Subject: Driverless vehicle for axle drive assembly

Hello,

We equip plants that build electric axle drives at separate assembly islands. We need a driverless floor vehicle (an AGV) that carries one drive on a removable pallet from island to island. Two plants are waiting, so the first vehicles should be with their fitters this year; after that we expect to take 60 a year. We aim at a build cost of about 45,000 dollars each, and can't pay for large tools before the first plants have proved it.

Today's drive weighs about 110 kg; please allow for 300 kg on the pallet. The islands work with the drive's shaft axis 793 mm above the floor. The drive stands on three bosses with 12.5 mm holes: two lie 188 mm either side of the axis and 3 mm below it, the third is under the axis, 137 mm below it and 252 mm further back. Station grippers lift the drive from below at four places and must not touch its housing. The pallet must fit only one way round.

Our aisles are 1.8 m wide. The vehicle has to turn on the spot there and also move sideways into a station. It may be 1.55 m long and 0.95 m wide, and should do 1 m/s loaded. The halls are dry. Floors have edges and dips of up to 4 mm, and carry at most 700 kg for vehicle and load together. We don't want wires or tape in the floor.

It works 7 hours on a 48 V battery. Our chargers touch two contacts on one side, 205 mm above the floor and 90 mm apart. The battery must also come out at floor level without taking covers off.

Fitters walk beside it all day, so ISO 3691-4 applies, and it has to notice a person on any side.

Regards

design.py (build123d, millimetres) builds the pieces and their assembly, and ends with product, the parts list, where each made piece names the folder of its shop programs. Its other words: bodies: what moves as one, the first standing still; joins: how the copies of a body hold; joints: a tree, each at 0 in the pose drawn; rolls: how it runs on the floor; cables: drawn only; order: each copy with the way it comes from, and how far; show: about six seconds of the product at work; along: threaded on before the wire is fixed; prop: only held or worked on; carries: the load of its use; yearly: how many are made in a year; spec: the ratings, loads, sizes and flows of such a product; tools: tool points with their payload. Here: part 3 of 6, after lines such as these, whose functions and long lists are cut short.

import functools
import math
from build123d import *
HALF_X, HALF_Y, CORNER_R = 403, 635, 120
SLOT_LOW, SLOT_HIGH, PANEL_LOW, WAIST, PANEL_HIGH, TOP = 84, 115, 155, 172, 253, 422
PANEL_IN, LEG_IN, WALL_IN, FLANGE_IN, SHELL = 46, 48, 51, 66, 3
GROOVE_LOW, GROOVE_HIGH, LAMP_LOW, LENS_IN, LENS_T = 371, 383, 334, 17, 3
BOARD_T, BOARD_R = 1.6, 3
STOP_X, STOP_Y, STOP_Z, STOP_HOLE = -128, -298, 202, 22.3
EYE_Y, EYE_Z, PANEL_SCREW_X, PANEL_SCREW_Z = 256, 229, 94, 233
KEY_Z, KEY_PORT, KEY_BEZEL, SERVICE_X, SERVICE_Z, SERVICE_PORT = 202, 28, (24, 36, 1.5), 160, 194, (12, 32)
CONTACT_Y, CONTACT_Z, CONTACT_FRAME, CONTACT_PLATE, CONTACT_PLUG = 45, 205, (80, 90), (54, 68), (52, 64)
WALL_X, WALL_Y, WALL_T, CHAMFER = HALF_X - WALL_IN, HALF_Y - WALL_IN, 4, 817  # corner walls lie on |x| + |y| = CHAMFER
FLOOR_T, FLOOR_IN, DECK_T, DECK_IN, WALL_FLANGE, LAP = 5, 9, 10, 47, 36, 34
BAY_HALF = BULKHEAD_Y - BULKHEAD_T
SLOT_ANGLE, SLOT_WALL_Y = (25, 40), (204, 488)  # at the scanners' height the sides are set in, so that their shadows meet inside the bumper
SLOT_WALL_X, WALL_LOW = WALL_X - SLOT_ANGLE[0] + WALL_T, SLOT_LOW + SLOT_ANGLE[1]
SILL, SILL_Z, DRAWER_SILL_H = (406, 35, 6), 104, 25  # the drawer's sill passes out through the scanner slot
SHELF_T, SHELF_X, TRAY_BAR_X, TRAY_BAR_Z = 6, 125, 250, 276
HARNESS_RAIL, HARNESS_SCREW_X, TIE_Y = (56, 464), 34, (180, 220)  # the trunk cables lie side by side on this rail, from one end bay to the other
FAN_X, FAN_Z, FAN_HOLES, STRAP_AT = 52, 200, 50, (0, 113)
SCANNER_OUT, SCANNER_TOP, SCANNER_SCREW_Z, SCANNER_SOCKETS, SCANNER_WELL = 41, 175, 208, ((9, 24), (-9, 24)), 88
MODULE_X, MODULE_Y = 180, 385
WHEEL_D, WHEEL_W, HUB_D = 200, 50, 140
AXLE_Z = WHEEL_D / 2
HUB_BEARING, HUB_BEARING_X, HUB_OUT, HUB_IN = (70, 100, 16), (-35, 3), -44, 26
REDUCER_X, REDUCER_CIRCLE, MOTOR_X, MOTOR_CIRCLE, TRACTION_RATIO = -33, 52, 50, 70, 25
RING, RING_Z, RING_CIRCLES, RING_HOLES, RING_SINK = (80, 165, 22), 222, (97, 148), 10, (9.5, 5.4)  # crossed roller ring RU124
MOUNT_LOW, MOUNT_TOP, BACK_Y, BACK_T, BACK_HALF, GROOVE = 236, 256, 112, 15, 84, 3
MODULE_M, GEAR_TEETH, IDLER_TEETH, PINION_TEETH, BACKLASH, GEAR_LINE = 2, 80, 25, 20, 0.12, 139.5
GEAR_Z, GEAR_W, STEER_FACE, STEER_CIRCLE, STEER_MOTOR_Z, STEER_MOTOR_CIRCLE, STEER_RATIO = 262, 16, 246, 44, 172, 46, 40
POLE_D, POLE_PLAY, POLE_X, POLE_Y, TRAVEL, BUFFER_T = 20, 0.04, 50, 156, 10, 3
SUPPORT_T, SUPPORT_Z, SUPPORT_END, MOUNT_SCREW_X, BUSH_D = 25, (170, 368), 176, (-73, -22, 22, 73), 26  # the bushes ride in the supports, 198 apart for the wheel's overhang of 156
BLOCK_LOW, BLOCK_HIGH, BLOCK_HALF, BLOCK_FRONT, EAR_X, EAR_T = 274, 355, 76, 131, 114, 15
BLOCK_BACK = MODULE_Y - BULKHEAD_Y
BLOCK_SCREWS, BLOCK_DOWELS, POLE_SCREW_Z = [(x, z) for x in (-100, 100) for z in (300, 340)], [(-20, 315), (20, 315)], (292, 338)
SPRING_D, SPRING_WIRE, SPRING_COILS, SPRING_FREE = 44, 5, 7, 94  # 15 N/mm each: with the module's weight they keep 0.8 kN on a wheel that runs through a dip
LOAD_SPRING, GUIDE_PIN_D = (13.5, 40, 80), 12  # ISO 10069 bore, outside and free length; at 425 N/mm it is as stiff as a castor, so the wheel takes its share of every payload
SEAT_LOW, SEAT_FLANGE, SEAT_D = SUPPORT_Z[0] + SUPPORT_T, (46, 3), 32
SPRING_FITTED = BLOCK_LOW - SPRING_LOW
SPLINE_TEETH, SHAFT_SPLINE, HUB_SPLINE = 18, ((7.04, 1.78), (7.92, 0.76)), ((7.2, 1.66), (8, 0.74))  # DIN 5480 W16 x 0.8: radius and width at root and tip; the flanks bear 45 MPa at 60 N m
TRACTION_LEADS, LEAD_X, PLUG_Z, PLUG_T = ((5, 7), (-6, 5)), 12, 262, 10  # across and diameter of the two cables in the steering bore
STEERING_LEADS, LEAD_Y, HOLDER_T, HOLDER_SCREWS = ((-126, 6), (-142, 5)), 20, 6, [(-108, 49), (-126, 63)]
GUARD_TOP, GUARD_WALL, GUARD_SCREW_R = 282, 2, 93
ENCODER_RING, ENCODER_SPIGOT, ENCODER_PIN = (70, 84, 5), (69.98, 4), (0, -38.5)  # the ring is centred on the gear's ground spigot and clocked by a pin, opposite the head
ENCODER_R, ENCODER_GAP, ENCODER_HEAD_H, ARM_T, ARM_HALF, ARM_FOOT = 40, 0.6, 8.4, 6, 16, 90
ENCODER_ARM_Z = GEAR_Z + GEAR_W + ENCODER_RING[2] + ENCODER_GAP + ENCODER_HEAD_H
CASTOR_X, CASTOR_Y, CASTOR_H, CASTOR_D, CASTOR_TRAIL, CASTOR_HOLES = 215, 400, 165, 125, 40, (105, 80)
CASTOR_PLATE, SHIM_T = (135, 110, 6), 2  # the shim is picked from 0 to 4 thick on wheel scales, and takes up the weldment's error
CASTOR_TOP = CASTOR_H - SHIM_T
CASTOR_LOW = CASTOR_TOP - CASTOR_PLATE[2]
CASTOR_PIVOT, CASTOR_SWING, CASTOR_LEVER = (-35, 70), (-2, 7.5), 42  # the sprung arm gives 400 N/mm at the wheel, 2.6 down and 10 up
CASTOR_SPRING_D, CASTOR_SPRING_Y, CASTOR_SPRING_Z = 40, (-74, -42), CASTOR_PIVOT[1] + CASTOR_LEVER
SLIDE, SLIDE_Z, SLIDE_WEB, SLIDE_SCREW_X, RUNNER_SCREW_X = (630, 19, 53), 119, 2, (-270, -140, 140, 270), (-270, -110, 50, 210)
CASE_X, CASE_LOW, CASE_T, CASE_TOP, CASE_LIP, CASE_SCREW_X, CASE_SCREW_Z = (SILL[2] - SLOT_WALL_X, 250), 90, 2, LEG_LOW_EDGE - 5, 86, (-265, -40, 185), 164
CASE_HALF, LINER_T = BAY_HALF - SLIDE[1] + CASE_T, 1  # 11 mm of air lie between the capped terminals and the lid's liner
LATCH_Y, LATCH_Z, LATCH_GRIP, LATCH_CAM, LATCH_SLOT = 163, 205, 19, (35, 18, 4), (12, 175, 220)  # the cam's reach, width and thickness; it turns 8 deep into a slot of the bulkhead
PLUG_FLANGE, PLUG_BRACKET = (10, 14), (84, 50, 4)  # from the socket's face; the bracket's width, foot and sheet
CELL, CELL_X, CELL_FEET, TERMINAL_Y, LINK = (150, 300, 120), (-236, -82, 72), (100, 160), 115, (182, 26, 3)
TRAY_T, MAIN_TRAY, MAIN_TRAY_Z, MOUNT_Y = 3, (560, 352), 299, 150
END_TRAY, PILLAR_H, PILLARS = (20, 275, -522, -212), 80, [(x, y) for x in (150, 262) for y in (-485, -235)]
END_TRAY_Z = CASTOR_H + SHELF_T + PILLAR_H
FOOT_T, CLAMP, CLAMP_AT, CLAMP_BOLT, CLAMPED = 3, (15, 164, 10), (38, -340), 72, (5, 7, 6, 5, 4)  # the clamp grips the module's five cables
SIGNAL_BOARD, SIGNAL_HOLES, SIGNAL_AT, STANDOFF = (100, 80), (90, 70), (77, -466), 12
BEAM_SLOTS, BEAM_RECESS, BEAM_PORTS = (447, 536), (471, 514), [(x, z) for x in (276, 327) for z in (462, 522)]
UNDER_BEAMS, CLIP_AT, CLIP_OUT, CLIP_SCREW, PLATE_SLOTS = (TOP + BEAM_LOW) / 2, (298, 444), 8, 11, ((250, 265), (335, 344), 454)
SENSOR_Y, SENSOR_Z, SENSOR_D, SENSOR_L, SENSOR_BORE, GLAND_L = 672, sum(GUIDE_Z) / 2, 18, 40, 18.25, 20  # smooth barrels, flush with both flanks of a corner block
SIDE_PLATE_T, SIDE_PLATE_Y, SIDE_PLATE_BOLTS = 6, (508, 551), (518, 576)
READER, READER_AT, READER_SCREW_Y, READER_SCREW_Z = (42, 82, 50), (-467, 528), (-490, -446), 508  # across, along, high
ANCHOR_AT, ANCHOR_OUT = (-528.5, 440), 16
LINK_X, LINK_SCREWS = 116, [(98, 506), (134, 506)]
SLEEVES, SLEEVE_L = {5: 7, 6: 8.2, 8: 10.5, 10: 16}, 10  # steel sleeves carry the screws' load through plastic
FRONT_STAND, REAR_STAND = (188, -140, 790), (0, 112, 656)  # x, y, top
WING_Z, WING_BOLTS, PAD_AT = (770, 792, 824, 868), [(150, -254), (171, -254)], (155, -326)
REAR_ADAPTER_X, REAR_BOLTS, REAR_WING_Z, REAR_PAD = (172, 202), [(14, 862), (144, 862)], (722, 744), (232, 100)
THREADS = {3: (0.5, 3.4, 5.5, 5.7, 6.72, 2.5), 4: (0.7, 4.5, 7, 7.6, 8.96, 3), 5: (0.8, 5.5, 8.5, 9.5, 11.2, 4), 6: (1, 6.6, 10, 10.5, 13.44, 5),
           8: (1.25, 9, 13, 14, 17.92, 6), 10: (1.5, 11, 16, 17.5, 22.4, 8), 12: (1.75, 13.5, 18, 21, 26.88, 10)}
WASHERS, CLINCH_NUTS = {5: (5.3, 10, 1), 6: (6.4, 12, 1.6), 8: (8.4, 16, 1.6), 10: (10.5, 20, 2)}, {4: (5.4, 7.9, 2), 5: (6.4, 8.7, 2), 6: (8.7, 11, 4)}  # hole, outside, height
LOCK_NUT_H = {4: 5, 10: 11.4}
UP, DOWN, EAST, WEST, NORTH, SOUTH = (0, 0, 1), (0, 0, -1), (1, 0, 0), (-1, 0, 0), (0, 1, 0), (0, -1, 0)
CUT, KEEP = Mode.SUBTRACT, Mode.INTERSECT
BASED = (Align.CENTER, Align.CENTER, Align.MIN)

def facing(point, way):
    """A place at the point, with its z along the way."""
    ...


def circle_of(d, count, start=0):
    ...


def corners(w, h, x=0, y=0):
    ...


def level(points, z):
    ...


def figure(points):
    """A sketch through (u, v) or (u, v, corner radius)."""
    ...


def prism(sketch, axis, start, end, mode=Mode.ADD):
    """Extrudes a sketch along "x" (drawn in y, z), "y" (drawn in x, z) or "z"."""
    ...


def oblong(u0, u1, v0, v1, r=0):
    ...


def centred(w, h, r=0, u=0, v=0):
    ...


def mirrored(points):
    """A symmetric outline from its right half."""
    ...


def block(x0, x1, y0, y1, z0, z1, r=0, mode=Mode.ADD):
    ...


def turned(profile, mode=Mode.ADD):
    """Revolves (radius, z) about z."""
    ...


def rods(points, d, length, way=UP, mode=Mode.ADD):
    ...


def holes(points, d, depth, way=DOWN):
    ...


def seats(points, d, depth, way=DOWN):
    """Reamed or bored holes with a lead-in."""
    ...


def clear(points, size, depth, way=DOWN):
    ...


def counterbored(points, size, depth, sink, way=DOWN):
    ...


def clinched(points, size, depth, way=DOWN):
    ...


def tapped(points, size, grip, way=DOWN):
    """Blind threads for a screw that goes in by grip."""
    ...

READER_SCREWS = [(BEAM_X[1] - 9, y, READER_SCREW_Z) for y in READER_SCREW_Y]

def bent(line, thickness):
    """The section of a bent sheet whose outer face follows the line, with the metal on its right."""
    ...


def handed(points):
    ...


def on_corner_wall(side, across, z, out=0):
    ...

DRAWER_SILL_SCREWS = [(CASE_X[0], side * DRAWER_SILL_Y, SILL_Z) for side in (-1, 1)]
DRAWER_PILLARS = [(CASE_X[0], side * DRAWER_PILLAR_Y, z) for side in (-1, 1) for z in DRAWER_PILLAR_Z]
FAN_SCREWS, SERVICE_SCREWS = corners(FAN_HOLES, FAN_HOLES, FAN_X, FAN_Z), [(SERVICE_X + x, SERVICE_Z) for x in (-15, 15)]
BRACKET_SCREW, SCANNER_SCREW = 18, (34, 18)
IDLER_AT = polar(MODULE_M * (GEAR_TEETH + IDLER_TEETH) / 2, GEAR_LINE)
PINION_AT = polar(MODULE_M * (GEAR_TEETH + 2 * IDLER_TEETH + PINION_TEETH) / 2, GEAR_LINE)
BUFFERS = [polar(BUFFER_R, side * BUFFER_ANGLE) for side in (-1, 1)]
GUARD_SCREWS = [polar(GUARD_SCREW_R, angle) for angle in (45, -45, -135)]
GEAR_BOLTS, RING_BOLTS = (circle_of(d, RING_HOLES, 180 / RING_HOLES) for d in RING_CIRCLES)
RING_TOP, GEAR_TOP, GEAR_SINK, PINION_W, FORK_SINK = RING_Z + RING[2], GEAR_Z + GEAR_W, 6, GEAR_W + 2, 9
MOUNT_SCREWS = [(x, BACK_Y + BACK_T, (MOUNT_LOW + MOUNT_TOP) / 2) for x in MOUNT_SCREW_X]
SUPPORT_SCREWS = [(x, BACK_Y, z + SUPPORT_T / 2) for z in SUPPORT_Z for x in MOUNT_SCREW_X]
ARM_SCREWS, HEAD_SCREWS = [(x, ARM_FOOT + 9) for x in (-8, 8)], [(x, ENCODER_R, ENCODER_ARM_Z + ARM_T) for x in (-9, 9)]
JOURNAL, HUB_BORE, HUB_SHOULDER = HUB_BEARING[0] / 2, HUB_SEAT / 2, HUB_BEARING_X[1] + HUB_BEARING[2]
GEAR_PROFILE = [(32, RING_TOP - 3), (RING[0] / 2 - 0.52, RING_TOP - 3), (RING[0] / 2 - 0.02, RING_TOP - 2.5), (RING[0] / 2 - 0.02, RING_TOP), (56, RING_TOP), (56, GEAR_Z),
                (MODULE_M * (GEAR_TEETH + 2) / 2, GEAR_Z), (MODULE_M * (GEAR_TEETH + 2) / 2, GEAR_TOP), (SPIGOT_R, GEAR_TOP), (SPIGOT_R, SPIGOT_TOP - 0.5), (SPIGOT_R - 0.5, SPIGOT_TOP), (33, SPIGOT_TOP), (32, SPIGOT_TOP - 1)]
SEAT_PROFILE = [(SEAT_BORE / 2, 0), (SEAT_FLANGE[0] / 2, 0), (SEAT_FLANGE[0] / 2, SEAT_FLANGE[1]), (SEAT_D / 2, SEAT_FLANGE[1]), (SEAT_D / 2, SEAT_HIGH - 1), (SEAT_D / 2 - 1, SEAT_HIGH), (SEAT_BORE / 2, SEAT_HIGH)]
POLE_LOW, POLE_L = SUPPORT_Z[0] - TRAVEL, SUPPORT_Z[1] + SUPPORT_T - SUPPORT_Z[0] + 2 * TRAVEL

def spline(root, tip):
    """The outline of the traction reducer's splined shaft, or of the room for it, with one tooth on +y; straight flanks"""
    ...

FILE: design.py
def make_mount_plate():
    edge, thick = BACK_Y + GROOVE, MOUNT_TOP - MOUNT_LOW
    with BuildPart() as plate:
        prism([(BACK_HALF, edge, 2), (96, 60, 40), (96, -102, 40), (-96, -102, 76), (-96, 28, 20), (-146, 68, 20), (-146, 128, 24), (-104, 128, 12), (-93, edge, 12)], "z", MOUNT_LOW, MOUNT_TOP)
        seats([(0, 0, MOUNT_LOW)], RING[1] + 0.12, RING_TOP - MOUNT_LOW, UP)
        holes([(0, 0, MOUNT_LOW)], 128, thick, UP)
        holes(level(RING_BOLTS, MOUNT_TOP), 5, thick)
        holes(level(BUFFERS, MOUNT_TOP), 10, thick)
        tapped(level(HOLDER_SCREWS, MOUNT_LOW), 4, 6, UP)
        tapped(level(GUARD_SCREWS + ARM_SCREWS, MOUNT_TOP), 4, 8)
        seats([(*IDLER_AT, MOUNT_TOP)], 12, thick)
        holes([(*PINION_AT, MOUNT_LOW)], 52, STEER_FACE - MOUNT_LOW, UP)
        seats([(*PINION_AT, STEER_FACE)], 35, thick, UP)
        clear([(PINION_AT[0] + x, PINION_AT[1] + y, MOUNT_TOP) for x, y in circle_of(STEER_CIRCLE, 4, 45)], 4, thick)
        tapped([(x, edge, z) for x, _, z in MOUNT_SCREWS], 10, 18, SOUTH)
    return plate.part


def make_gear_guard():
    with BuildPart() as guard:
        rods(level(GUARD_SCREWS, MOUNT_TOP), 16, 4)
        for wall, mode in ((GUARD_WALL, Mode.ADD), (0, CUT)):
            for middle, count in (((0, 0), GEAR_TEETH), (IDLER_AT, IDLER_TEETH), (PINION_AT, PINION_TEETH)):
                rods([(*middle, MOUNT_TOP)], max(MODULE_M * (count + 5), STEER_CIRCLE + 10) + 2 * wall, GUARD_TOP - GUARD_WALL + wall - MOUNT_TOP, UP, mode)
            rods(level((IDLER_AT, PINION_AT), GEAR_TOP), 18 + 2 * wall, 9 + wall, UP, mode)
        holes([(0, 0, GUARD_TOP)], 88, GUARD_WALL)
        clear(level(GUARD_SCREWS, MOUNT_TOP), 4, 4, UP)
    return guard.part


def make_cable_plug():
    """Slit rubber that turns with the disk gear, closes its bore and takes the twist off the motor's plugs."""
    with BuildPart() as plug:
        Cylinder(GEAR_PROFILE[0][0] + 0.4, PLUG_T, align=BASED)
        for y, d in TRACTION_LEADS:
            holes([(LEAD_X, y, 0)], d, PLUG_T, UP)
            block(LEAD_X, 40, y - 0.5, y + 0.5, 0, PLUG_T, mode=CUT)
    return plug.part


def make_cable_holder():
    """The steering motor's cables are pushed through its throats."""
    with BuildPart() as holder:
        prism([(-98, 50, 5), (-126, 71, 5), (-152, 50, 8), (-152, LEAD_Y - 10, 4), (-116, LEAD_Y - 10, 4)], "z", 0, HOLDER_T)
        for x, d in STEERING_LEADS:
            holes([(x, LEAD_Y, 0)], d, HOLDER_T, UP)
            block(x - 0.35 * d, x + 0.35 * d, 0, LEAD_Y, 0, HOLDER_T, mode=CUT)
        clear(level(HOLDER_SCREWS, 0), 4, HOLDER_T, UP)
    return holder.part


def make_back_plate():
    rear = BACK_Y + BACK_T
    with BuildPart() as plate:
        prism(oblong(-BACK_HALF, BACK_HALF, SUPPORT_Z[0] - 5, SUPPORT_Z[1] + SUPPORT_T + 4, 3), "y", BACK_Y, rear)
        block(-BACK_HALF, BACK_HALF, BACK_Y, BACK_Y + GROOVE, MOUNT_LOW - 0.1, MOUNT_TOP + 0.1, mode=CUT)
        for z in SUPPORT_Z:
            block(-BACK_HALF, BACK_HALF, rear - GROOVE, rear, z - 0.1, z + SUPPORT_T + 0.1, mode=CUT)
        clear(MOUNT_SCREWS, 10, BACK_T, SOUTH)
        clear(SUPPORT_SCREWS, 8, BACK_T, NORTH)
    return plate.part


def make_pole_support():
    root = BACK_Y + BACK_T - GROOVE
    with BuildPart() as support:
        prism(mirrored([(BACK_HALF, root), (BACK_HALF, SUPPORT_END, 14)]), "z", 0, SUPPORT_T)
        seats([(x, POLE_Y, SUPPORT_T) for x in (-POLE_X, POLE_X)], BUSH_D, SUPPORT_T)
        seats([(0, POLE_Y, SUPPORT_T)], GUIDE_PIN_D, SUPPORT_T)
        tapped([(x, root, SUPPORT_T / 2) for x in MOUNT_SCREW_X], 8, 13, NORTH)
    return support.part


def make_pole():
    """Hardened and ground shaft, 20 g6."""
    with BuildPart() as pole:
        Cylinder((POLE_D - POLE_PLAY) / 2, POLE_L, align=BASED)
        chamfer(pole.edges().filter_by(GeomType.CIRCLE), 1)
    return pole.part


def make_bearing_block():
    """It holds both poles, and is screwed to the bulkhead by its ears, from the module's own bay."""
    with BuildPart() as guide:
        prism(mirrored([(BLOCK_HALF, BLOCK_FRONT, 12), (BLOCK_HALF, BLOCK_BACK - EAR_T, 11), (EAR_X, BLOCK_BACK - EAR_T, 2), (EAR_X, BLOCK_BACK, 2)]), "z", BLOCK_LOW, BLOCK_HIGH)
        seats([(x, POLE_Y, BLOCK_HIGH) for x in (-POLE_X, POLE_X)], POLE_D, BLOCK_HIGH - BLOCK_LOW)
        holes([(x, BLOCK_BACK, z) for x in (-POLE_X, POLE_X) for z in POLE_SCREW_Z], 6, BLOCK_BACK - POLE_Y, SOUTH)
        clear([(x, BLOCK_BACK, z) for x, z in BLOCK_SCREWS], 10, EAR_T, SOUTH)
        seats([(x, BLOCK_BACK, z) for x, z in BLOCK_DOWELS], 8, 16, SOUTH)
    return guide.part

def ring(bore, outside, width, inner_edge=0, outer_edge=0):
    with BuildPart() as part:
        turned([(bore / 2, 0, inner_edge), (outside / 2, 0, outer_edge), (outside / 2, width, outer_edge), (bore / 2, width, inner_edge)])
    return part.part


def make_wheel_spring():
    return ring(SPRING_D - 2 * SPRING_WIRE, SPRING_D, SPRING_FITTED)


def make_load_spring():
    """Drawn as it sits under the carried drive, 1 mm short of its free length."""
    return ring(*LOAD_SPRING[:2], BLOCK_LOW - SEAT_LOW)


def make_spring_seat():
    """Its tube guides the spring and ends the wheel's upward travel."""
    with BuildPart() as seat:
        turned(SEAT_PROFILE)
    return seat.part


def make_end_buffer():
    return ring(POLE_D + 0.6, SEAT_D, BUFFER_T)


def make_encoder_arm():
    """It stands on the mount plate, against the back plate. The milled step from its foot to the head's seat sets the air gap."""
    seat, top, tip = ENCODER_ARM_Z, ENCODER_ARM_Z + ARM_T, ENCODER_R - 8
    with BuildPart() as arm:
        prism([(BACK_Y, MOUNT_TOP), (BACK_Y, top), (tip, top), (tip, seat), (ARM_FOOT, seat), (ARM_FOOT, MOUNT_TOP)], "x", -ARM_HALF, ARM_HALF)
        clear(level(ARM_SCREWS, top), 4, top - MOUNT_TOP)
        clear(HEAD_SCREWS, 3, ARM_T)
    return arm.part


# ---------------------------------------------------------------- Battery drawer, trays and boards
# Bought units; those on the trays are screwed on from above, so that each comes out through the hatch: middle x, y; length, width, height; sockets on top as (x, y, diameter)
CASE_UNITS = {"Battery monitor": ((198, -75), (80, 110, 56), [(-12, 15, 14), (26, -20, 14), (-20, -35, 10)]),
              "Main fuse": ((178, 72), (32, 100, 32), [(0, 36, 14), (0, -36, 14)])}
MAIN_UNITS = {"Navigation computer": ((-172, -75), (100, 170, 52), [(25, y, 12) for y in (-36, -12, 12, 36)] + [(-15, y, 12) for y in (-48, -24, 0, 24, 48)]),
              "Converter": ((125, 110), (160, 100, 38), [(-50, -25, 14), (-50, 25, 14), (-20, 25, 14)]),
              "Gyro": ((-187, 60), (40, 40, 20), [(0, 0, 10)]),
              "Distributor": ((85, -70), (110, 150, 40), [(3, y, 14) for y in (-55, -25, 5)] + [(-33, y, 14) for y in (-40, 45, 0)] + [(39, 5, 10), (3, 45, 14), (30, -45, 14), (39, 25, 10), (20, 62, 10), (-12, 62, 10)]),
              "Main contactor": ((188, -125), (62, 70, 48), [(-16, 0, 14), (16, 0, 14), (0, -25, 8), (16, 15, 14)]),
              "Charge contactor": ((188, 10), (62, 70, 48), [(-16, 0, 14), (16, 0, 14), (0, 25, 8), (16, 15, 14)]),
              "Wake fuse": ((124, 32), (56, 40, 30), [(14, -8, 14), (-14, 8, 10)]),
              "Feed diode": ((62, 32), (56, 40, 24), [(14, -8, 10), (-2, -8, 10), (-2, 9, 10)]),
              "Precharge unit": ((188, -62), (64, 36, 22), [(-16, 0, 8), (16, 0, 8), (0, -8, 8)])}
END_UNITS = {"Servo drive": ((115, -328), (110, 160, 40), [(-36, y, 14) for y in (-60, -36, -12, 12, 36)] + [(-10, 62, 16), (14, 62, 12), (38, 62, 12), (14, 30, 10)]),
             "Safe input block": ((200, -328), (52, 166, 28), [(x, y, 12) for x in (-13, 13) for y in (-60, -36, -12, 12, 36, 60)] + [(0, y, 12) for y in (-75, 75)]),
             "End switch": ((203, -463), (42, 100, 28), [(x, y, 12) for x in (-10, 10) for y in (-21, 0, 21)] + [(10, -42, 12)]),
             "Sounder": ((153, -438), (48, 48, 26), [(-12, 8, 8)])}
DIN_X, DIN_L, DIN_H = -74, 330, 7.5
DIN_UNITS = {"Safety controller": (-101, (90, 90, 50), [(0, -28, 10), (0, 0, 10), (0, 28, 10), (30, -28, 10), (30, 0, 10), (30, 28, 10), (-30, 28, 10)]),
             "Ethernet switch": (-33, (90, 44, 50), [(x, y, 12) for x in (-30, 0) for y in (-10, 10)] + [(30, 0, 12)]),
             "Radio": (12, (90, 44, 50), [(x, y, 10) for x in (-30, 20) for y in (-10, 10)]),
             "Fused terminal": (68, (90, 66, 44), [(x, y, 8) for x in (-33, -11, 11, 33) for y in (-16, 16)]),
             "Key relay": (124, (90, 44, 44), [(x, y, 8) for x in (-33, 33) for y in (-10, 10)] + [(11, -10, 8)])}
SOCKET_H, ISOLATOR_AT, SOCKET_AT, HANDLE_AT, UNIT_SCREW_Y = 7, (70, 216), (-95, 200), (60, 182), (-29, 29)
CELL_SCREWS = [point for x in CELL_X for point in level(corners(*CELL_FEET, x), CASE_LOW)]
CASE_SCREWS = [(x, side * CASE_HALF, CASE_SCREW_Z) for side in (-1, 1) for x in CASE_SCREW_X]
RUNNER_SCREWS = [(x, side * (CASE_HALF - CASE_T), SLIDE_Z) for side in (-1, 1) for x in RUNNER_SCREW_X]
SOCKET_SCREWS = [(CASE_X[1], SOCKET_AT[0] + y, SOCKET_AT[1]) for y in UNIT_SCREW_Y]
PLUG_BRACKET_X = CASE_X[1] - CASE_T + PLUG_FLANGE[1]
PLUG_BRACKET_SCREWS = level(corners(18, 62, PLUG_BRACKET_X + 32, SOCKET_AT[0]), SLOT_LOW)
CLAMP_BOLTS = [(CLAMP_AT[0], CLAMP_AT[1] + side * CLAMP_BOLT) for side in (-1, 1)]
TRAY_MOUNTS, DIN_SCREWS = corners(2 * TRAY_BAR_X, 2 * MOUNT_Y), [(DIN_X, side * (DIN_L / 2 - 8)) for side in (-1, 1)]


def feet(size):
    return [(-size[0] / 2 + 8, -size[1] / 2 + 8), (size[0] / 2 - 8, size[1] / 2 - 8)] if max(size) < 110 else corners(size[0] - 16, size[1] - 16)


def unit_screws(units, z):
    return [(at[0] + x, at[1] + y, z) for at, size, _ in units.values() for x, y in feet(size)]


def make_battery_tub():
    (front, rear), half, bend = CASE_X, CASE_HALF - CASE_T, 2 * CASE_T
    with BuildPart() as tub:
        prism(bent([(rear, CASE_TOP - CASE_T), (rear, CASE_LOW, bend), (front, CASE_LOW, bend), (front, CASE_TOP - CASE_T)], CASE_T), "y", bend + 1 - half, half - bend - 1)
        prism(bent([(half, CASE_LOW + CASE_LIP), (half, CASE_LOW, bend), (-half, CASE_LOW, bend), (-half, CASE_LOW + CASE_LIP)], CASE_T), "x", front + bend + 1, rear - bend - 1)
        clear(CELL_SCREWS, 6, CASE_T, UP)
        clear(unit_screws(CASE_UNITS, CASE_LOW), 4, CASE_T, UP)
        clinched(DRAWER_PILLARS, 6, CASE_T, EAST)
        clinched(DRAWER_SILL_SCREWS, 5, CASE_T, EAST)
        clinched([(x, -CASE_HALF, z) for x, y, z in CASE_SCREWS if y > 0], 4, 2 * CASE_HALF, NORTH)
        clinched([p for p in RUNNER_SCREWS if p[1] < 0], 5, 2 * half, NORTH)
        clear(SOCKET_SCREWS, 4, CASE_T, WEST)
        prism(oblong(ISOLATOR_AT[0] - 39, ISOLATOR_AT[0] + 39, ISOLATOR_AT[1] - 23, CASE_TOP + 10, 4), "x", front, front + CASE_T, CUT)
        prism(centred(42, 26, 3, *SOCKET_AT), "x", rear - CASE_T, rear, CUT)
    return tub.part


def make_battery_cover():
    low = SLIDE_Z + SLIDE[2] / 2 + 3
    with BuildPart() as cover:
        prism(bent([(-CASE_HALF, low), (-CASE_HALF, CASE_TOP, 2 * CASE_T), (CASE_HALF, CASE_TOP, 2 * CASE_T), (CASE_HALF, low)], CASE_T), "x", *CASE_X)
        clear([p for p in CASE_SCREWS if p[1] < 0], 4, 2 * CASE_HALF, NORTH)
    return cover.part


def make_lid_liner():
    with BuildPart() as liner:
        block(CASE_X[0] + 4, CASE_X[1] - 4, 6 - CASE_HALF, CASE_HALF - 6, CASE_TOP - CASE_T - LINER_T, CASE_TOP - CASE_T, 5)
    return liner.part


def make_plug_bracket():
    """It holds the plug that the drawer's socket runs onto."""
    (width, foot, sheet), (y, z), x = PLUG_BRACKET, SOCKET_AT, PLUG_BRACKET_X
    with BuildPart() as bracket:
        prism(bent([(x + foot, SLOT_LOW), (x, SLOT_LOW, 2 * sheet), (x, z + 24)], sheet), "y", y - width / 2, y + width / 2)
        prism(centred(44, 32, 3, y, z), "x", x, x + sheet, CUT)
        clear([(x, y + across, z) for across in UNIT_SCREW_Y], 4, sheet, EAST)
        clear(PLUG_BRACKET_SCREWS, 6, sheet, UP)
    return bracket.part


def make_cell_link():
    with BuildPart() as link:
        prism(centred(*LINK[:2], 6), "z", 0, LINK[2])
        clear([(side * (CELL_X[1] - CELL_X[0]) / 2, 0, 0) for side in (-1, 1)], 8, LINK[2], UP)
    return link.part


def tray(x0, x1, y0, y1):
    """Aluminium sheet with two stiffening lips."""
    return prism(bent([(y1, 20), (y1, 0, 2 * TRAY_T + 1), (y0, 0, 2 * TRAY_T + 1), (y0, 20)], TRAY_T), "x", x0, x1)


def make_main_tray():
    with BuildPart() as part:
        tray(-MAIN_TRAY[0] / 2, MAIN_TRAY[0] / 2, -MAIN_TRAY[1] / 2, MAIN_TRAY[1] / 2)
        clear(level(TRAY_MOUNTS, 0), 6, TRAY_T, UP)
        clinched(unit_screws(MAIN_UNITS, 0) + level(DIN_SCREWS, 0), 4, TRAY_T, UP)
    return part.part


def make_end_tray():
    with BuildPart() as part:
        tray(*END_TRAY)
        clear(level(PILLARS, 0), 6, TRAY_T, UP)
        clinched(unit_screws(END_UNITS, 0), 4, TRAY_T, UP)
        clinched(level(CLAMP_BOLTS, 0), 6, TRAY_T, UP)
        holes(level(corners(*SIGNAL_HOLES, *SIGNAL_AT), 0), 4.2, TRAY_T, UP)
    return part.part


def make_cable_clamp():
    """One half, with its parting face at z = 0; each groove is 0.2 shallower than half its cable."""
    width, length, height = CLAMP
    (_, middle), _, sockets = END_UNITS["Servo drive"]
    with BuildPart() as clamp:
        prism(oblong(-length / 2, length / 2, -height, 0, 1), "x", -width / 2, width / 2)
        for d, (_, y, _) in zip(CLAMPED, sockets):
            holes([(-width / 2, middle + y - CLAMP_AT[1], 0.2)], d, width, EAST)
        clear([(0, side * CLAMP_BOLT, 0) for side in (-1, 1)], 6, height)
    return clamp.part


def make_signal_board():
    with BuildPart() as board:
        prism(centred(*SIGNAL_BOARD, BOARD_R), "z", 0, BOARD_T)
        holes(level(corners(*SIGNAL_HOLES), 0), 3.2, BOARD_T, UP)
    return board.part


# ---------------------------------------------------------------- Bought parts
def hexagon(across):
    return circle_of(across / math.cos(math.pi / 6), 6)


@functools.cache
def standard(name):
    """Screws, nuts, pins and press-in fasteners by their catalogue name."""
    kind, size = name.split()
    d, length = ([float(n) for n in size.lstrip("M").split("x")] + [0])[:2]
    pitch, _, cap, button, flat, key = THREADS[round(d)]
    r, tip = d / 2, [(0, -length), (d / 2 - 0.4, -length), (d / 2, 0.4 - length)]
    with BuildPart() as part:
        if kind == "ISO4762":
            turned([*tip, (r, 0), (cap / 2, 0), (cap / 2, 0.9 * d), (0.45 * cap, d), (0, d)])
            prism(hexagon(key), "z", 0.45 * d, d, CUT)
        elif kind == "ISO7380":
            wide, high = button, 0.55 * d
            turned([*tip, (r, 0), (wide / 2, 0), (wide / 2, 0.15 * high), (0.42 * wide, 0.65 * high), (0.26 * wide, high), (0, high)])
            prism(hexagon(0.62 * d), "z", 0.15 * high, high, CUT)
        elif kind == "ISO10642":
            turned([*tip, (r, r - flat / 2), (flat / 2, 0), (0, 0)])
            prism(hexagon(0.62 * d), "z", -0.42 * d, 0, CUT)
        elif kind == "ISO4026":
            turned([*tip, (r, 0), (0, 0)])
            prism(hexagon(r), "z", -r, 0, CUT)
        elif kind == "ISO2338":
            Cylinder(r, length, align=BASED)
            chamfer(part.edges().filter_by(GeomType.CIRCLE), 0.1 * d)
        elif kind in ("ISO4032", "ISO10511"):
            prism(hexagon(cap), "z", 0, 0.85 * d)
            if kind == "ISO10511":
                rods([(0, 0, 0)], 1.5 * d, LOCK_NUT_H[d])
            holes([(0, 0, 0)], d, 2 * d, UP)
        elif kind == "ISO7089":
            turned(oblong(WASHERS[d][0] / 2, WASHERS[d][1] / 2, 0, WASHERS[d][2]))
        elif kind == "CLINCH":
            shank, body, high = CLINCH_NUTS[d]
            turned([(r, -0.9), (shank / 2, -0.9), (shank / 2, 0), (body / 2, 0), (body / 2, high), (r, high)])
        elif kind == "STANDOFF":
            turned(oblong(r, 2.1, 0, length))
    return part.part


# Planetary reducers: body, length, pilot, bolt circle, thread, motor flange, motor circle, motor thread, motor spigot, input bore, shaft, shoulder, reach, key (0: splined)
TRACTION_GEAR = (60, MOTOR_X - REDUCER_X, 40, REDUCER_CIRCLE, 5, 60, MOTOR_CIRCLE, 5, 50, 14, 16, 6, 33, 0)
STEERING_GEAR = (50, STEER_FACE - STEER_MOTOR_Z, 35, STEER_CIRCLE, 4, 50, STEER_MOTOR_CIRCLE, 4, 30, 8, 12, GEAR_Z - 1 - STEER_FACE, GEAR_TOP + 0.5 - STEER_FACE, 4)
# Servo motors: flange, length, spigot, bolt circle, screw, shaft
TRACTION_MOTOR, STEERING_MOTOR = (60, 126, 50, MOTOR_CIRCLE, 5, 14), (42, 92, 30, STEER_MOTOR_CIRCLE, 4, 8)


def reducer_housing(d, length, pilot, circle, thread, flange, motor_circle, motor_thread, spigot, *_):
    with BuildPart() as housing:
        turned([(8.55, -3), (pilot / 2 - 0.5, -3), (pilot / 2 - 0.01, -2.5), (pilot / 2 - 0.01, 0), (d / 2, 0), (d / 2, length), (spigot / 2, length), (spigot / 2, length - 3.5),
                (12.05, length - 3.5), (12.05, 40), (d / 2 - 8, 40), (d / 2 - 8, 9), (8.55, 9)])
        prism(figure(centred(flange, flange, 5)) - Face(Wire.make_circle(d / 2 - 1)), "z", length - 8, length)
        holes(level(circle_of(circle, 4, 45), 0), thread, 11, UP)
        holes(level(circle_of(motor_circle, 4, 45), length), motor_thread, 10)
        holes([(0, d / 2, length - 14)], 8, d / 2, SOUTH)  # the key's way to the clamp hub
    return housing.part


def reducer_input(d, length, *rest):
    with BuildPart() as sun:
        turned([(0, 39), (12, 39), (12, length - 4), (rest[7] / 2, length - 4), (rest[7] / 2, length - 28), (0, length - 28)])
    return sun.part


def reducer_output(d, *rest):
    shaft, shoulder, reach, key = rest[-4:]
    with BuildPart() as carrier:
        turned([(0, -reach), (shaft / 2 - 0.5, -reach), (shaft / 2, 0.5 - reach), (shaft / 2, -shoulder), (8.5, -shoulder), (8.5, 9.1), (d / 2 - 8.05, 9.1), (d / 2 - 8.05, 38.5), (0, 38.5)])
        if key:
            block(0, shaft / 2 + 0.4 * key, -key / 2, key / 2, 1.5 - reach, -shoulder - 0.5)
        else:
            prism(figure(centred(2 * shaft, 2 * shaft)) - figure(spline(*SHAFT_SPLINE)), "z", -reach, -shoulder, CUT)
        holes([(0, 0, -reach)], 5, 12, UP)
    return carrier.part


def motor_sockets(flange, length, *_):
    """Mouths of the power and encoder sockets; they look toward the shaft."""
    return (7, flange / 2 + 11, 0.45 * length), (-9, flange / 2 + 11, length - 38)


def motor_case(flange, length, spigot, circle, screw, shaft):
    with BuildPart() as case:
        prism(centred(flange, flange, 4), "z", 0, 8)
        prism(circle_of((circle - 2 * screw) / math.cos(math.pi / 8), 8, 22.5), "z", 8, length - 18)
        rods([(0, 0, length - 18)], 0.8 * flange, 18)
        rods([(0, 0, 0)], spigot - 0.02, 3, DOWN)
        for x, y, z in motor_sockets(flange, length):
            block(x - 3, x + 3, flange / 2 - 8, y, z + 6, z + 19)
            block(x - 7, x + 7, y - 7, y + 7, z + 6, z + 19, 2)
            rods([(x, y, z)], 13, 6)
        clear(level(circle_of(circle, 4, 45), 0), screw, 8, UP)
        holes([(0, 0, -3)], shaft + 0.1, length - 20, UP)
        holes([(0, 0, 14)], flange / 2 + 0.6, length - 50, UP)
    return case.part


def motor_rotor(flange, length, spigot, circle, screw, shaft):
    with BuildPart() as rotor:
        rods([(0, 0, -27)], shaft, length + 3)
        rods([(0, 0, 14.1)], flange / 2, length - 50.2)
    return rotor.part


def make_tyre():
    with BuildPart() as tyre:
        turned([(HUB_D / 2, -WHEEL_W / 2, 0.6), (WHEEL_D / 2, -WHEEL_W / 2, 5), (WHEEL_D / 2, WHEEL_W / 2, 5), (HUB_D / 2, WHEEL_W / 2, 0.6)])
    return tyre.part


def sleeve(size, length):
    return ring(size + 0.4, SLEEVES[size], length)


def circlip(groove, width, thick):
    with BuildPart() as clip:
        turned(oblong(groove / 2, groove / 2 + width, 0, thick))
        block(0, groove, -4, 4, 0, thick, mode=CUT)
    return clip.part


def make_steering_ring_inner():
    with BuildPart() as race:
        turned([(RING[0] / 2, 0, 1), (60, 0), (60, 7), (63, 11), (60, 15), (60, RING[2]), (RING[0] / 2, RING[2], 1)])
        clear(level(GEAR_BOLTS, 0), 5, RING[2], UP)
        holes(level(GEAR_BOLTS, 0), *RING_SINK, UP)
    return race.part


def make_steering_ring_outer():
    with BuildPart() as race:
        turned([(60.05, 0), (RING[1] / 2, 0, 1), (RING[1] / 2, RING[2], 1), (60.05, RING[2]), (60.05, 15), (63.05, 11), (60.05, 7)])
        clear(level(RING_BOLTS, 0), 5, RING[2], UP)
        holes(level(RING_BOLTS, 0), *RING_SINK, UP)
    return race.part


def make_encoder_ring():
    with BuildPart() as scale:
        add(ring(*ENCODER_RING, 0.4))
        holes([(*ENCODER_PIN, 0)], 3.2, ENCODER_RING[2], UP)
    return scale.part


def make_encoder_pin():
    with BuildPart() as pin:
        add(ring(1.8, 3, 10, outer_edge=0.3))
        block(0, 2, -0.2, 0.2, 0, 10, mode=CUT)
    return pin.part


def make_encoder_head():
    with BuildPart() as head:
        block(-15, 15, -10, 8, -ENCODER_HEAD_H, 0, 1)
        rods([(15, 0, -ENCODER_HEAD_H / 2)], 6, 6, EAST)
        holes([(x, 0, 0) for x, _, _ in HEAD_SCREWS], 3, 6)
    return head.part


def make_castor_plate():
    with BuildPart() as plate:
        prism(centred(*CASTOR_PLATE[:2], 10), "z", CASTOR_LOW, CASTOR_TOP)
        turned([(0, 132), (15, 132), (15, 136.9), (10, 136.9), (10, 149), (44, 149), (44, CASTOR_LOW), (0, CASTOR_LOW)])
        clear(level(corners(*CASTOR_HOLES), CASTOR_TOP), 10, CASTOR_PLATE[2])
    return plate.part


def make_castor_fork():
    """The swivelling yoke, with the arm's pivot, the slots that end its swing, and the spring's front seat."""
    (y, z), seat = CASTOR_PIVOT, CASTOR_SPRING_Y[0]
    with BuildSketch() as slot:
        SlotArc(Edge.make_circle(CASTOR_LEVER, Plane((y, z, 0)), *(90 + angle for angle in CASTOR_SWING)), 10.1)
    with BuildPart() as fork:
        prism([(24, 143), (seat - 6, 143, 6), (seat - 6, z + 18), (y - 12, z - 16, 14), (y + 14, z - 16, 14)], "x", -38, 38)
        block(-31.2, 31.2, seat, 30, 0, 137, mode=CUT)
        prism(slot.sketch, "x", -38, 38, CUT)
        rods([(0, 0, 137)], 86, 11.9)
        holes([(0, 0, 137)], 20.1, 12, UP)
        rods([(-41, y, z)], 14, 82, EAST)
    return fork.part


def make_castor_arm():
    (y, z), seat, axle, top = CASTOR_PIVOT, CASTOR_SPRING_Y[1], CASTOR_D / 2, CASTOR_SPRING_Z + CASTOR_SPRING_D / 2
    with BuildPart() as arm:
        prism([(seat, top), (seat, z + 18), (y - 14, z + 10, 6), (y - 14, z - 14, 12), (CASTOR_TRAIL + 17, axle - 17, 15), (CASTOR_TRAIL + 17, axle + 13, 15), (seat + 14, top)], "x", -31, 31)
        prism([(seat + 6, top), (seat + 6, z + 18), (y - 20, z + 18), (y - 20, 0), (CASTOR_D, 0), (CASTOR_D, top)], "x", -25, 25, CUT)
        holes([(-31, y, z)], 14.1, 62, EAST)
        rods([(-34, CASTOR_TRAIL, axle)], 15, 68, EAST)
        for side, way in ((1, EAST), (-1, WEST)):
            rods([(side * 31, y, CASTOR_SPRING_Z)], 10, 7, way)
    return arm.part


def make_castor_spring():
    with BuildPart() as spring:
        Cylinder(CASTOR_SPRING_D / 2, CASTOR_SPRING_Y[1] - CASTOR_SPRING_Y[0], align=BASED)
    return spring.part


def make_castor_wheel():
    with BuildPart() as wheel:
        half = [(7.55, 24.8), (20, 24.8), (20, 12), (48, 12), (48, 22.5), (CASTOR_D / 2, 22.5, 5)]
        turned([*half, *[(p[0], -p[1], *p[2:]) for p in reversed(half)]])
    return wheel.part


def make_scanner():
    """It hangs upside down; the origin is on its axis in the face that is screwed on, and y points out from the corner."""
    drop = lambda z: z - SCANNER_TOP
    with BuildPart() as scanner:
        prism(mirrored([(40, -40, 4), (40, 40, 39)]), "z", drop(SLOT_HIGH + 5), 0)
        turned([(0, drop(SLOT_LOW + 1)), (40, drop(SLOT_LOW + 1)), (40, drop(SLOT_LOW + 6), 2), (36, drop(SLOT_LOW + 6)), (28, drop(SLOT_HIGH - 1)), (28, drop(SLOT_HIGH + 5)), (0, drop(SLOT_HIGH + 5))])
        rods(level(SCANNER_SOCKETS, 0), 14, 12)
        holes([(x, SCANNER_SCREW[0] - SCANNER_OUT, 0) for x in (-SCANNER_SCREW[1], SCANNER_SCREW[1])], 5, 9)
    return scanner.part


def make_stop_collar():
    with BuildPart() as collar:
        turned([(0, -14), (11, -14), (11, 0), (26, 0), (26, 3, 1), (17, 12, 4), (17, 24, 1), (6, 24), (6, 12), (0, 12)])
    return collar.part


def make_stop_button():
    with BuildPart() as button:
        turned([(0, 16), (6, 16), (6, 28), (15, 28, 1), (15, 42, 5), (0, 43)])
    return button.part


def make_contact_block():
    """With the ring nut of a 22 mm operator."""
    with BuildPart() as contacts:
        rods([(0, 0, 0)], 30, 16)
        block(-13, 13, -12, 12, 16, 46, 2)
        holes([(0, 0, 0)], 22, 14, UP)
    return contacts.part


def make_key_switch():
    with BuildPart() as switch:
        turned([(0, -14), (11, -14), (11, 0), (13, 0), (13, 4), (10, 4), (10, 2), (0, 2)])
        block(-5, 5, -1, 1, -6, 2, mode=CUT)
    return switch.part


def make_service_socket():
    with BuildPart() as socket:
        block(-21, 21, -18, 18, -3, 0, 2)
        block(-8, 8, -17, 17, -26, -3)
        block(-6, 6, -16, 16, 0, 5)
        block(-4, 4, -13, 13, -8, 5, mode=CUT)
        clear([(x - SERVICE_X, 0, 0) for x, _ in SERVICE_SCREWS], 3, 3)
    return socket.part


def make_fan():
    with BuildPart() as fan:
        prism(centred(60, 60, 4), "z", 0, 26)
        holes([(0, 0, 0)], 56, 26, UP)
        rods([(0, 0, 4)], 24, 22)
        for angle in (0, 60, 120):
            with Locations(Location((0, 0, 23), (0, 0, angle))):
                Box(57, 2, 3, align=BASED)
        clear(level(corners(FAN_HOLES, FAN_HOLES), 0), 4, 26, UP)
    return fan.part


def make_eye_bolt():
    """M12 to DIN 580, its ring lying level."""
    with BuildPart() as eye:
        turned([(0, -20.5), (5.4, -20.5), (6, -20), (6, 0), (15, 0), (15, 4, 1), (9, 11), (0, 11)])
        with Locations(Location((0, 0, 27), (90, 0, 0))):
            Torus(21, 6)
    return eye.part


def unit(name):
    """A boxed controller with its sockets on top: on a clip for 35 mm rail, on tapped feet, or with wells for its screws."""
    (_, size, sockets), clipped = UNITS[name], name in DIN_UNITS
    length, width, height = size
    with BuildPart() as case:
        block(-length / 2, length / 2, -width / 2, width / 2, 3 * clipped, height, 3)
        for x, y, d in sockets:
            rods([(x, y, height)], d, SOCKET_H)
        if clipped:
            prism(mirrored([(15, 3), (15, DIN_H - 1), (17.5, DIN_H - 1), (17.5, DIN_H)]), "y", -width / 2, width / 2, CUT)
        elif name in CASE_UNITS:
            holes(level(feet(size), 0), 4, 9, UP)
        else:
            counterbored(level(feet(size), height), 4, height, height - FOOT_T)
    return case.part


def make_din_rail():
    with BuildPart() as rail:
        prism(mirrored([(13.5, 0), (13.5, DIN_H - 1), (17.5, DIN_H - 1), (17.5, DIN_H), (12.5, DIN_H), (12.5, 1)]), "y", -DIN_L / 2, DIN_L / 2)
        clear([(0, y, 0) for _, y in DIN_SCREWS], 4, 1, UP)
    return rail.part


def make_cell_module():
    with BuildPart() as cells:
        prism(centred(*CELL[:2], 6), "z", 0, CELL[2])
        rods([(0, y, CELL[2]) for y in (-TERMINAL_Y, TERMINAL_Y)], 24, 5)
        holes([(0, y, CELL[2] + 5) for y in (-TERMINAL_Y, TERMINAL_Y)], 8, 16)
        holes(level(corners(*CELL_FEET), 0), 6, 14, UP)
    return cells.part


def panel_unit(knob):
    """Isolator or power socket: a body behind a sheet, and what looks through it."""
    with BuildPart() as part:
        block(-36, 36, -20, 20, -40, 0, 4)
        if knob:
            rods([(0, 0, 0)], 30, 10)
            block(-14, 14, -4, 4, 10, 26, 2)
            holes([(8, -4, 19)], 6, 8, NORTH)  # for a padlock
        else:
            block(-20, 20, -12, 12, 0, 6, 3)
            block(-17, 17, -9, 9, -18, 6, 2, CUT)
        holes([(x, 0, 0) for x in UNIT_SCREW_Y], 4, 9)
    return part.part


def make_battery_plug():
    with BuildPart() as plug:
        block(-16.9, 16.9, -8.9, 8.9, -16, PLUG_FLANGE[0], 3)
        chamfer(plug.edges().group_by(Axis.Z)[0], 2)
        block(-36, 36, -20, 20, *PLUG_FLANGE, 4)
        block(-20, 20, -14, 14, PLUG_FLANGE[1], 64, 3)
        holes([(x, 0, PLUG_FLANGE[1]) for x in UNIT_SCREW_Y], 4, 4)
    return plug.part


def make_latch_housing():
    """Quarter-turn latch for a 22 mm hole; the panel's face is at z = 0, and a quadrant in its end stops the cam."""
    with BuildPart() as housing:
        turned([(5.05, -LATCH_GRIP + 0.1), (11, -LATCH_GRIP + 0.1), (11, 0), (14, 0), (14, 4, 1.5), (9.05, 4), (9.05, -6), (5.05, -6)])
        for x in (-1, 1):
            prism([(-2 * x, -2 * x), (9 * x, -2 * x), (9 * x, 3 * x), (3 * x, 9 * x), (-2 * x, 9 * x)], "z", -LATCH_GRIP, 3.2 - LATCH_GRIP, CUT)
    return housing.part


def make_latch_spindle():
    """It has an 8 mm square for the key, and a bar that runs in the housing's quadrant."""
    with BuildPart() as spindle:
        turned([(0, -LATCH_GRIP), (5, -LATCH_GRIP), (5, -5.95), (9, -5.95), (9, -4), (0, -4)])
        block(-8, 8, -2, 2, -LATCH_GRIP, 3 - LATCH_GRIP)
        block(-4, 4, -4, 4, -4, 3, 1)
        block(-3, 3, -3, 3, -LATCH_GRIP - LATCH_CAM[2], -LATCH_GRIP)
    return spindle.part


def make_latch_cam():
    """Shut, it points along +x. The screw that holds it on the spindle's square is not drawn"""
    reach, width, thick = LATCH_CAM
    with BuildPart() as cam:
        block(-width / 2, reach, -width / 2, width / 2, -LATCH_GRIP - thick, -LATCH_GRIP, 4)
        chamfer(cam.edges().group_by(Axis.Z)[-1], 1.5)
        block(-3, 3, -3, 3, -LATCH_GRIP - thick, -LATCH_GRIP, 0, CUT)
    return cam.part


def make_latch_nut():
    with BuildPart() as nut:
        prism(hexagon(27), "z", 0, 5)
        holes([(0, 0, 0)], 22, 5, UP)
    return nut.part


def make_slide_channel():
    """Outer and middle member of a telescopic slide, with its back on y = 0; its balls and latches are not drawn"""
    length, thick, high = SLIDE
    half = [(0, high / 2, 1), (thick - 3, high / 2, 1), (thick - 3, 17), (13, 17), (13, 19), (9, 19), (9, 17), (SLIDE_WEB, 17)]
    with BuildPart() as channel:
        prism([*half, *[(y, -z, *r) for y, z, *r in reversed(half)]], "x", -length / 2, length / 2)
        clear([(x, 0, 0) for x in SLIDE_SCREW_X], 5, SLIDE_WEB, NORTH)
    return channel.part


def make_slide_runner():
    length, thick, _ = SLIDE
    half = [(thick, 16.95, 1), (12.95, 16.95), (12.95, 19), (9.05, 19), (9.05, 14), (thick - SLIDE_WEB, 14)]
    with BuildPart() as runner:
        prism([*half, *[(y, -z, *r) for y, z, *r in reversed(half)]], "x", -length / 2, length / 2)
        clear([(x, thick, 0) for x in RUNNER_SCREW_X], 5, SLIDE_WEB, SOUTH)
    return runner.part


def make_link_cover():
    length, width, _ = LINK
    with BuildPart() as cover:
        prism(centred(length + 3, width + 3, 7.5), "z", -5, 9.5)
        prism(centred(length, width, 6), "z", -5, 8, CUT)
    return cover.part


def make_terminal_boot():
    with BuildPart() as boot:
        prism([(-14, -14, 13), (14, -14, 13), (14, 14, 6), (8, 34), (-8, 34), (-14, 14, 6)], "z", -5, 11)
        holes([(0, 0, -5)], 23.4, 5, UP)  # its skirt is stretched over the 24 mm terminal
        holes([(0, 0, 0)], 24, 9.2, UP)
        block(-7.6, 7.6, 0, 22, -5, 9.2, mode=CUT)
        block(-5, 5, 0, 34, -5, 9.2, mode=CUT)
    return boot.part


def make_drawer_handle():
    with BuildPart() as handle:
        prism(bent(mirrored([(-HANDLE_AT[0] - 6, 0), (-HANDLE_AT[0] - 6, 36, 16)]), 12), "y", -7, 7)
        holes([(side * HANDLE_AT[0], 0, 0) for side in (-1, 1)], 6, 13, UP)
    return handle.part


def stud_pillar(height, rubber):
    with BuildPart() as pillar:
        rods([(0, 0, 0)], 20, height) if rubber else prism(hexagon(13), "z", 0, height)
        rods([(0, 0, 0)], 6, 8, DOWN)
        holes([(0, 0, height)], 6, 10)
    return pillar.part


def grommet(hole, sheet):
    with BuildPart() as part:
        turned([(hole / 2 - 2, -2), (hole / 2 + 1.5, -2), (hole / 2 + 1.5, 0), (hole / 2, 0), (hole / 2, sheet), (hole / 2 + 1.5, sheet), (hole / 2 + 1.5, sheet + 2), (hole / 2 - 2, sheet + 2)])
    return part.part


def cable_lug(angled):
    """Crimp lug for 16 mm2 and an M8 stud; its barrel lies along y, or stands along z."""
    with BuildPart() as lug:
        prism(oblong(-7.5, 7.5, -7.5, 21, 6), "z", 0, 2)
        rods([(0, 16, 0)], 9, 20) if angled else rods([(0, 12, 4.5)], 9, 18, NORTH)
        clear([(0, 0, 2)], 8, 2)
    return lug.part


def make_cable_tie():
    half, high = HARNESS_RAIL[0] / 2, TRAY_T + 9.2
    with BuildPart() as tie:
        prism(oblong(-half - 1.3, half + 1.3, -1.3, high + 1.3, 1.3), "y", -2.4, 2.4)
        prism(oblong(-half, half, 0, high), "y", -2.4, 2.4, CUT)
        block(half - 10, half - 3, -3.5, 3.5, high + 1, high + 6)
    return tie.part


def make_cable_clip():
    """A saddle for the two leads of a corner block."""
    with BuildPart() as clip:
        prism(centred(2 * CLIP_SCREW + 8, 8, 3), "z", 0, 2)
        block(-6, 6, -2.5, 2.5, 2, CLIP_OUT + 4)
        prism(centred(9.4, 5.4, 2, 0, CLIP_OUT), "y", -2.5, 2.5, CUT)
        clear([(side * CLIP_SCREW, 0, 2) for side in (-1, 1)], 3, 2)
    return clip.part


def make_cable_anchor():
    """A self-adhesive base with a tie round the reader's lead; the origin is on the side plate."""
    with BuildPart() as anchor:
        block(-4, 4, -5, 4, 0, 2, 1)
        block(-1.5, 1.5, -2, 2, 2, ANCHOR_OUT)
        rods([(-1.5, 0, ANCHOR_OUT)], 9.5, 3, EAST)
        holes([(-1.5, 0, ANCHOR_OUT)], 7, 3, EAST)
    return anchor.part


def make_sensor_gland():
    with BuildPart() as gland:
        turned([(5, -4), (8, -4), (8, GLAND_L - 4), (6, GLAND_L), (5, GLAND_L)])
        prism(figure(hexagon(19)) - Face(Wire.make_circle(7)), "z", 0, 4)
    return gland.part


def make_earthing_strap():
    """It hangs from the floor plate and wipes the floor; the origin is on its screw."""
    drop = FLOOR_T - SLOT_LOW + 0.3
    with BuildPart() as strap:
        prism(bent([(-12, 0), (14, 0, 6), (34, drop + 12, 20), (64, drop + 3)], 3), "x", -12, 12)
        clear([(0, 0, 0)], 5, 3)
    return strap.part


def make_antenna():
    with BuildPart() as antenna:
        block(-22, 22, -10, 10, 0, 12, 4)
    return antenna.part


def make_slot_nut():
    with BuildPart() as nut:
        block(-8, 8, -7.5, 7.5, -6, 0, 1)
        holes([(0, 0, 0)], 6, 6)
    return nut.part

def make_data_link():
    """The origin is in the plane of its front face, at floor level; it looks along +z."""
    with BuildPart() as sensor:
        prism(oblong(-28, 24, 425, 513, 4), "z", -42, 0)
        holes([(-6, 472, 0)], 40, 3)
        holes([(x - LINK_X, z, 0) for x, z in LINK_SCREWS], 4, 10)
        rods([(24, 470, -33)], 12, 10, EAST)
    return sensor.part


def flush_sensor(length):
    """A barrel with its sensing face at the origin and its lead at the far end."""
    with BuildPart() as sensor:
        turned([(0, 0), (SENSOR_D / 2 - 1, 0), (SENSOR_D / 2, -1), (SENSOR_D / 2, -length), (0, -length)])
    return sensor.part


def make_pallet_reader():
    depth, length, height = READER
    with BuildPart() as box:
        block(0, depth, -length / 2, length / 2, -height / 2, height / 2, 2)
        block(-5, 0, -length / 2 + 4, length / 2 - 4, READER_SCREW_Z - READER_AT[1] - 4, BEAM_RECESS[1] - READER_AT[1] - 2)
        gland = (depth - 14, 14 - length / 2, -height / 2)
        extrude(Pos(gland) * figure(hexagon(20)), amount=16, dir=DOWN)
        rods([gland], 14, 24, DOWN)
        rods([(x, y, -height / 2) for x, y in ((7, 7 - length / 2), (depth - 10, 8), (7, length / 2 - 7))], 6, 2, DOWN)
        prism(figure(centred(depth + 2, length + 2, 0, depth / 2)) - figure(centred(depth - 1, length - 1, 1.5, depth / 2)), "z", 3 - height / 2, 3.5 - height / 2, CUT)
        holes([(-5, y - READER_AT[0], z - READER_AT[1]) for _, y, z in READER_SCREWS], 5, 11, EAST)
    return box.part


# ---------------------------------------------------------------- Where each copy stands
# The front is the end at -y. The copies of the front come first, then those of the rear.
HERE, TURN = Location(), Rot(0, 0, 180)
SIDE, END, MODULE = Pos(HALF_X, 0, 0) * Rot(0, 0, 90), Pos(0, -HALF_Y, 0), Pos(-MODULE_X, -MODULE_Y, 0)
WHEEL = facing((0, 0, AXLE_Z), EAST)
REDUCER, MOTOR = WHEEL * Pos(0, 0, REDUCER_X), WHEEL * Pos(0, 0, MOTOR_X)
STEERING_REDUCER, STEERING_DRIVE = facing((*PINION_AT, STEER_FACE), DOWN), facing((*PINION_AT, STEER_MOTOR_Z), DOWN)
IDLER = Pos(*IDLER_AT, GEAR_Z - 1) * Rot(0, 0, GEAR_LINE)
PINION = Pos(*PINION_AT, GEAR_Z - 1) * Rot(0, 0, GEAR_LINE + 180 / PINION_TEETH)
POLES = [(x, POLE_Y) for x in (-POLE_X, POLE_X)]
CASTORS = [Pos(end * CASTOR_X, -end * CASTOR_Y, 0) for end in (1, -1)]
SLIDES = [Pos(0, -end * BAY_HALF, SLIDE_Z) * Rot(90 - 90 * end, 0, 0) for end in (1, -1)]
CORNERS = [Pos(on_corner_wall(side, 0, 0)) * Rot(0, 0, -135 * side) for side in (1, -1)]
SIDE_FACE, END_FACE_LOW = facing((HALF_X - PANEL_IN, 0, 0), EAST), facing((0, PANEL_IN - HALF_Y, 0), SOUTH)
BEHIND = Pos(0, 0, PANEL_IN - LEG_IN)
DRAWER_FACE = TURN * SIDE_FACE
LATCHES = [DRAWER_FACE * Pos(side * LATCH_Y, LATCH_Z) * Rot(0, 0, 90 - 90 * side) for side in (1, -1)]
STOPS = [SIDE_FACE * Pos(STOP_Y, STOP_Z), END_FACE_LOW * Pos(STOP_X, STOP_Z)]
CONTACTS = [SIDE_FACE * Pos(y, CONTACT_Z) for y in (-CONTACT_Y, CONTACT_Y)]
FLIP, GROOVE_Z, WASHER_T, LUG_T = Rot(0, 180, 0), (GROOVE_LOW + GROOVE_HIGH) / 2, 1.2, 2
MAIN_DECK, END_DECK, CASE_DECK = MAIN_TRAY_Z + TRAY_T, END_TRAY_Z + TRAY_T, CASE_LOW + CASE_T
CLAMP_Z = END_DECK + PILLAR_H + CLAMP[2]
UNITS = {**{name: ((*at, z), size, sockets) for units, z in ((CASE_UNITS, CASE_DECK), (MAIN_UNITS, MAIN_DECK), (END_UNITS, END_DECK)) for name, (at, size, sockets) in units.items()},
         **{name: ((DIN_X, y, MAIN_DECK), size, sockets) for name, (y, size, sockets) in DIN_UNITS.items()}}
LINKS = [(sum(CELL_X[:2]) / 2, TERMINAL_Y), (sum(CELL_X[1:]) / 2, -TERMINAL_Y)]
POLES_OF_BATTERY = [(CELL_X[0], -TERMINAL_Y), (CELL_X[2], TERMINAL_Y)]
PLATE_BOLTS = [(side * y, BEAM_SLOTS[0]) for side in (1, -1) for y in SIDE_PLATE_BOLTS]
STANDS = [(-FRONT_STAND[0], *FRONT_STAND[1:]), FRONT_STAND, REAR_STAND]
PADS = [*[facing((side * PAD_AT[0], PAD_AT[1], WING_Z[0]), DOWN) for side in (-1, 1)], *[facing(pad, DOWN) * Rot(0, 0, 90) for pad in handed([(*REAR_PAD, REAR_WING_Z[0])])]]


def at(points, way=UP):
    return [facing(point, way) for point in points]


def either_side(points, way):
    """Places on the right and their mirror images on the left."""
    return [*at(points, way), *at([(-x, y, z) for x, y, z in points], (-way[0], *way[1:]))]


def on(frames, places):
    return [frame * place for frame in frames for place in places]


def both(*places):
    return on((HERE, TURN), places)


def modules(*places):
    return both(*on([MODULE], places))


def wheels(*places):
    return modules(*on([WHEEL], places))


def heights(*levels):
    return [Pos(0, 0, z) for z in levels]


PLACES = {
    "Floor plate": [HERE],
    **dict.fromkeys(("Bulkhead", "Castor shelf", "Side wall", "End wall", "Beam", "Beam spacer", "End plate", "Apron", "End rail", "Cable trough"), both(HERE)),
    **dict.fromkeys([f"Corner {piece} {hand}" for piece in ("cover", "lamp", "lens", "skirt") for hand in ("right", "left")], both(HERE)),
    **dict.fromkeys(("Deck", "Deck hatch", "Battery tub", "Battery cover", "Lid liner", "Plug bracket", "Harness rail", "Pallet", "Axle drive", "Park lock", "Drive connector", "Adapter cradle", "Adapter wing right", "Adapter wing left", "Adapter bow",
                     "Rear wing", "Rear wing left"), [HERE]),
    "Tray bar": both(Pos(TRAY_BAR_X, 0, TRAY_BAR_Z)),
    "Eye boss": both(*at([(WALL_X - WALL_T, y, EYE_Z) for y in (-EYE_Y, EYE_Y)], EAST)),
    "Panel boss": both(*at([(x, WALL_T - WALL_Y, PANEL_SCREW_Z) for x in (-PANEL_SCREW_X, PANEL_SCREW_X)], SOUTH)),
    "Slot wall": both(*[Pos(SLOT_WALL_X - WALL_T, side * sum(SLOT_WALL_Y) / 2, WALL_LOW) * Rot(180, 0, 0) for side in (-1, 1)]),
    "Bay sill": at([(SLOT_WALL_X, 0, SILL_Z)], EAST),
    # Wheel modules and castors
    **dict.fromkeys(("Axle", "Hub", "Bearing spacer", "Drive flange", "Tyre"), wheels(HERE)),
    **dict.fromkeys(("Hub bearing inner ring", "Hub bearing outer ring"), wheels(*heights(*HUB_BEARING_X[::-1]))),
    "Hub seal": wheels(Pos(0, 0, HUB_SHOULDER + 0.3)),
    "Circlip": wheels(Pos(0, 0, HUB_BEARING_X[0] - 2.5)),
    "Tyre circlip": wheels(Pos(0, 0, -WHEEL_W / 2 - 2)),
    **dict.fromkeys(("Traction reducer housing", "Traction reducer input", "Traction reducer output"), modules(REDUCER)),
    **dict.fromkeys(("Traction motor", "Traction rotor"), modules(MOTOR)),
    **dict.fromkeys(("Fork", "Steering disk", "Disk gear", "Mount plate", "Back plate", "Bearing block", "Encoder arm", "Gear guard"), modules(HERE)),
    **dict.fromkeys(("Steering bearing inner ring", "Steering bearing outer ring"), modules(Pos(0, 0, RING_Z))),
    **dict.fromkeys(("Steering reducer housing", "Steering reducer input"), modules(STEERING_REDUCER)),
    "Steering reducer output": modules(PINION * facing((0, 0, STEER_FACE - GEAR_Z + 1), DOWN)),
    **dict.fromkeys(("Steering motor", "Steering rotor"), modules(STEERING_DRIVE)),
    "Idler": modules(IDLER),
    "Pinion": modules(PINION),
    "Idler pin": modules(Pos(*IDLER_AT, MOUNT_TOP)),
    **dict.fromkeys(("Idler bearing inner ring", "Idler bearing outer ring"), modules(*on([IDLER], heights(0, PINION_W - 8)))),
    "Idler shim": modules(IDLER * Pos(0, 0, 8)),
    "Idler washer": modules(IDLER * Pos(0, 0, PINION_W)),
    "Pin washer": modules(facing((*IDLER_AT, MOUNT_LOW), DOWN)),
    "Pinion washer": modules(PINION * Pos(0, 0, PINION_W)),
    "Steering buffer": modules(*at(level(BUFFERS, MOUNT_LOW), DOWN)),
    "Cable plug": modules(Pos(0, 0, PLUG_Z)),
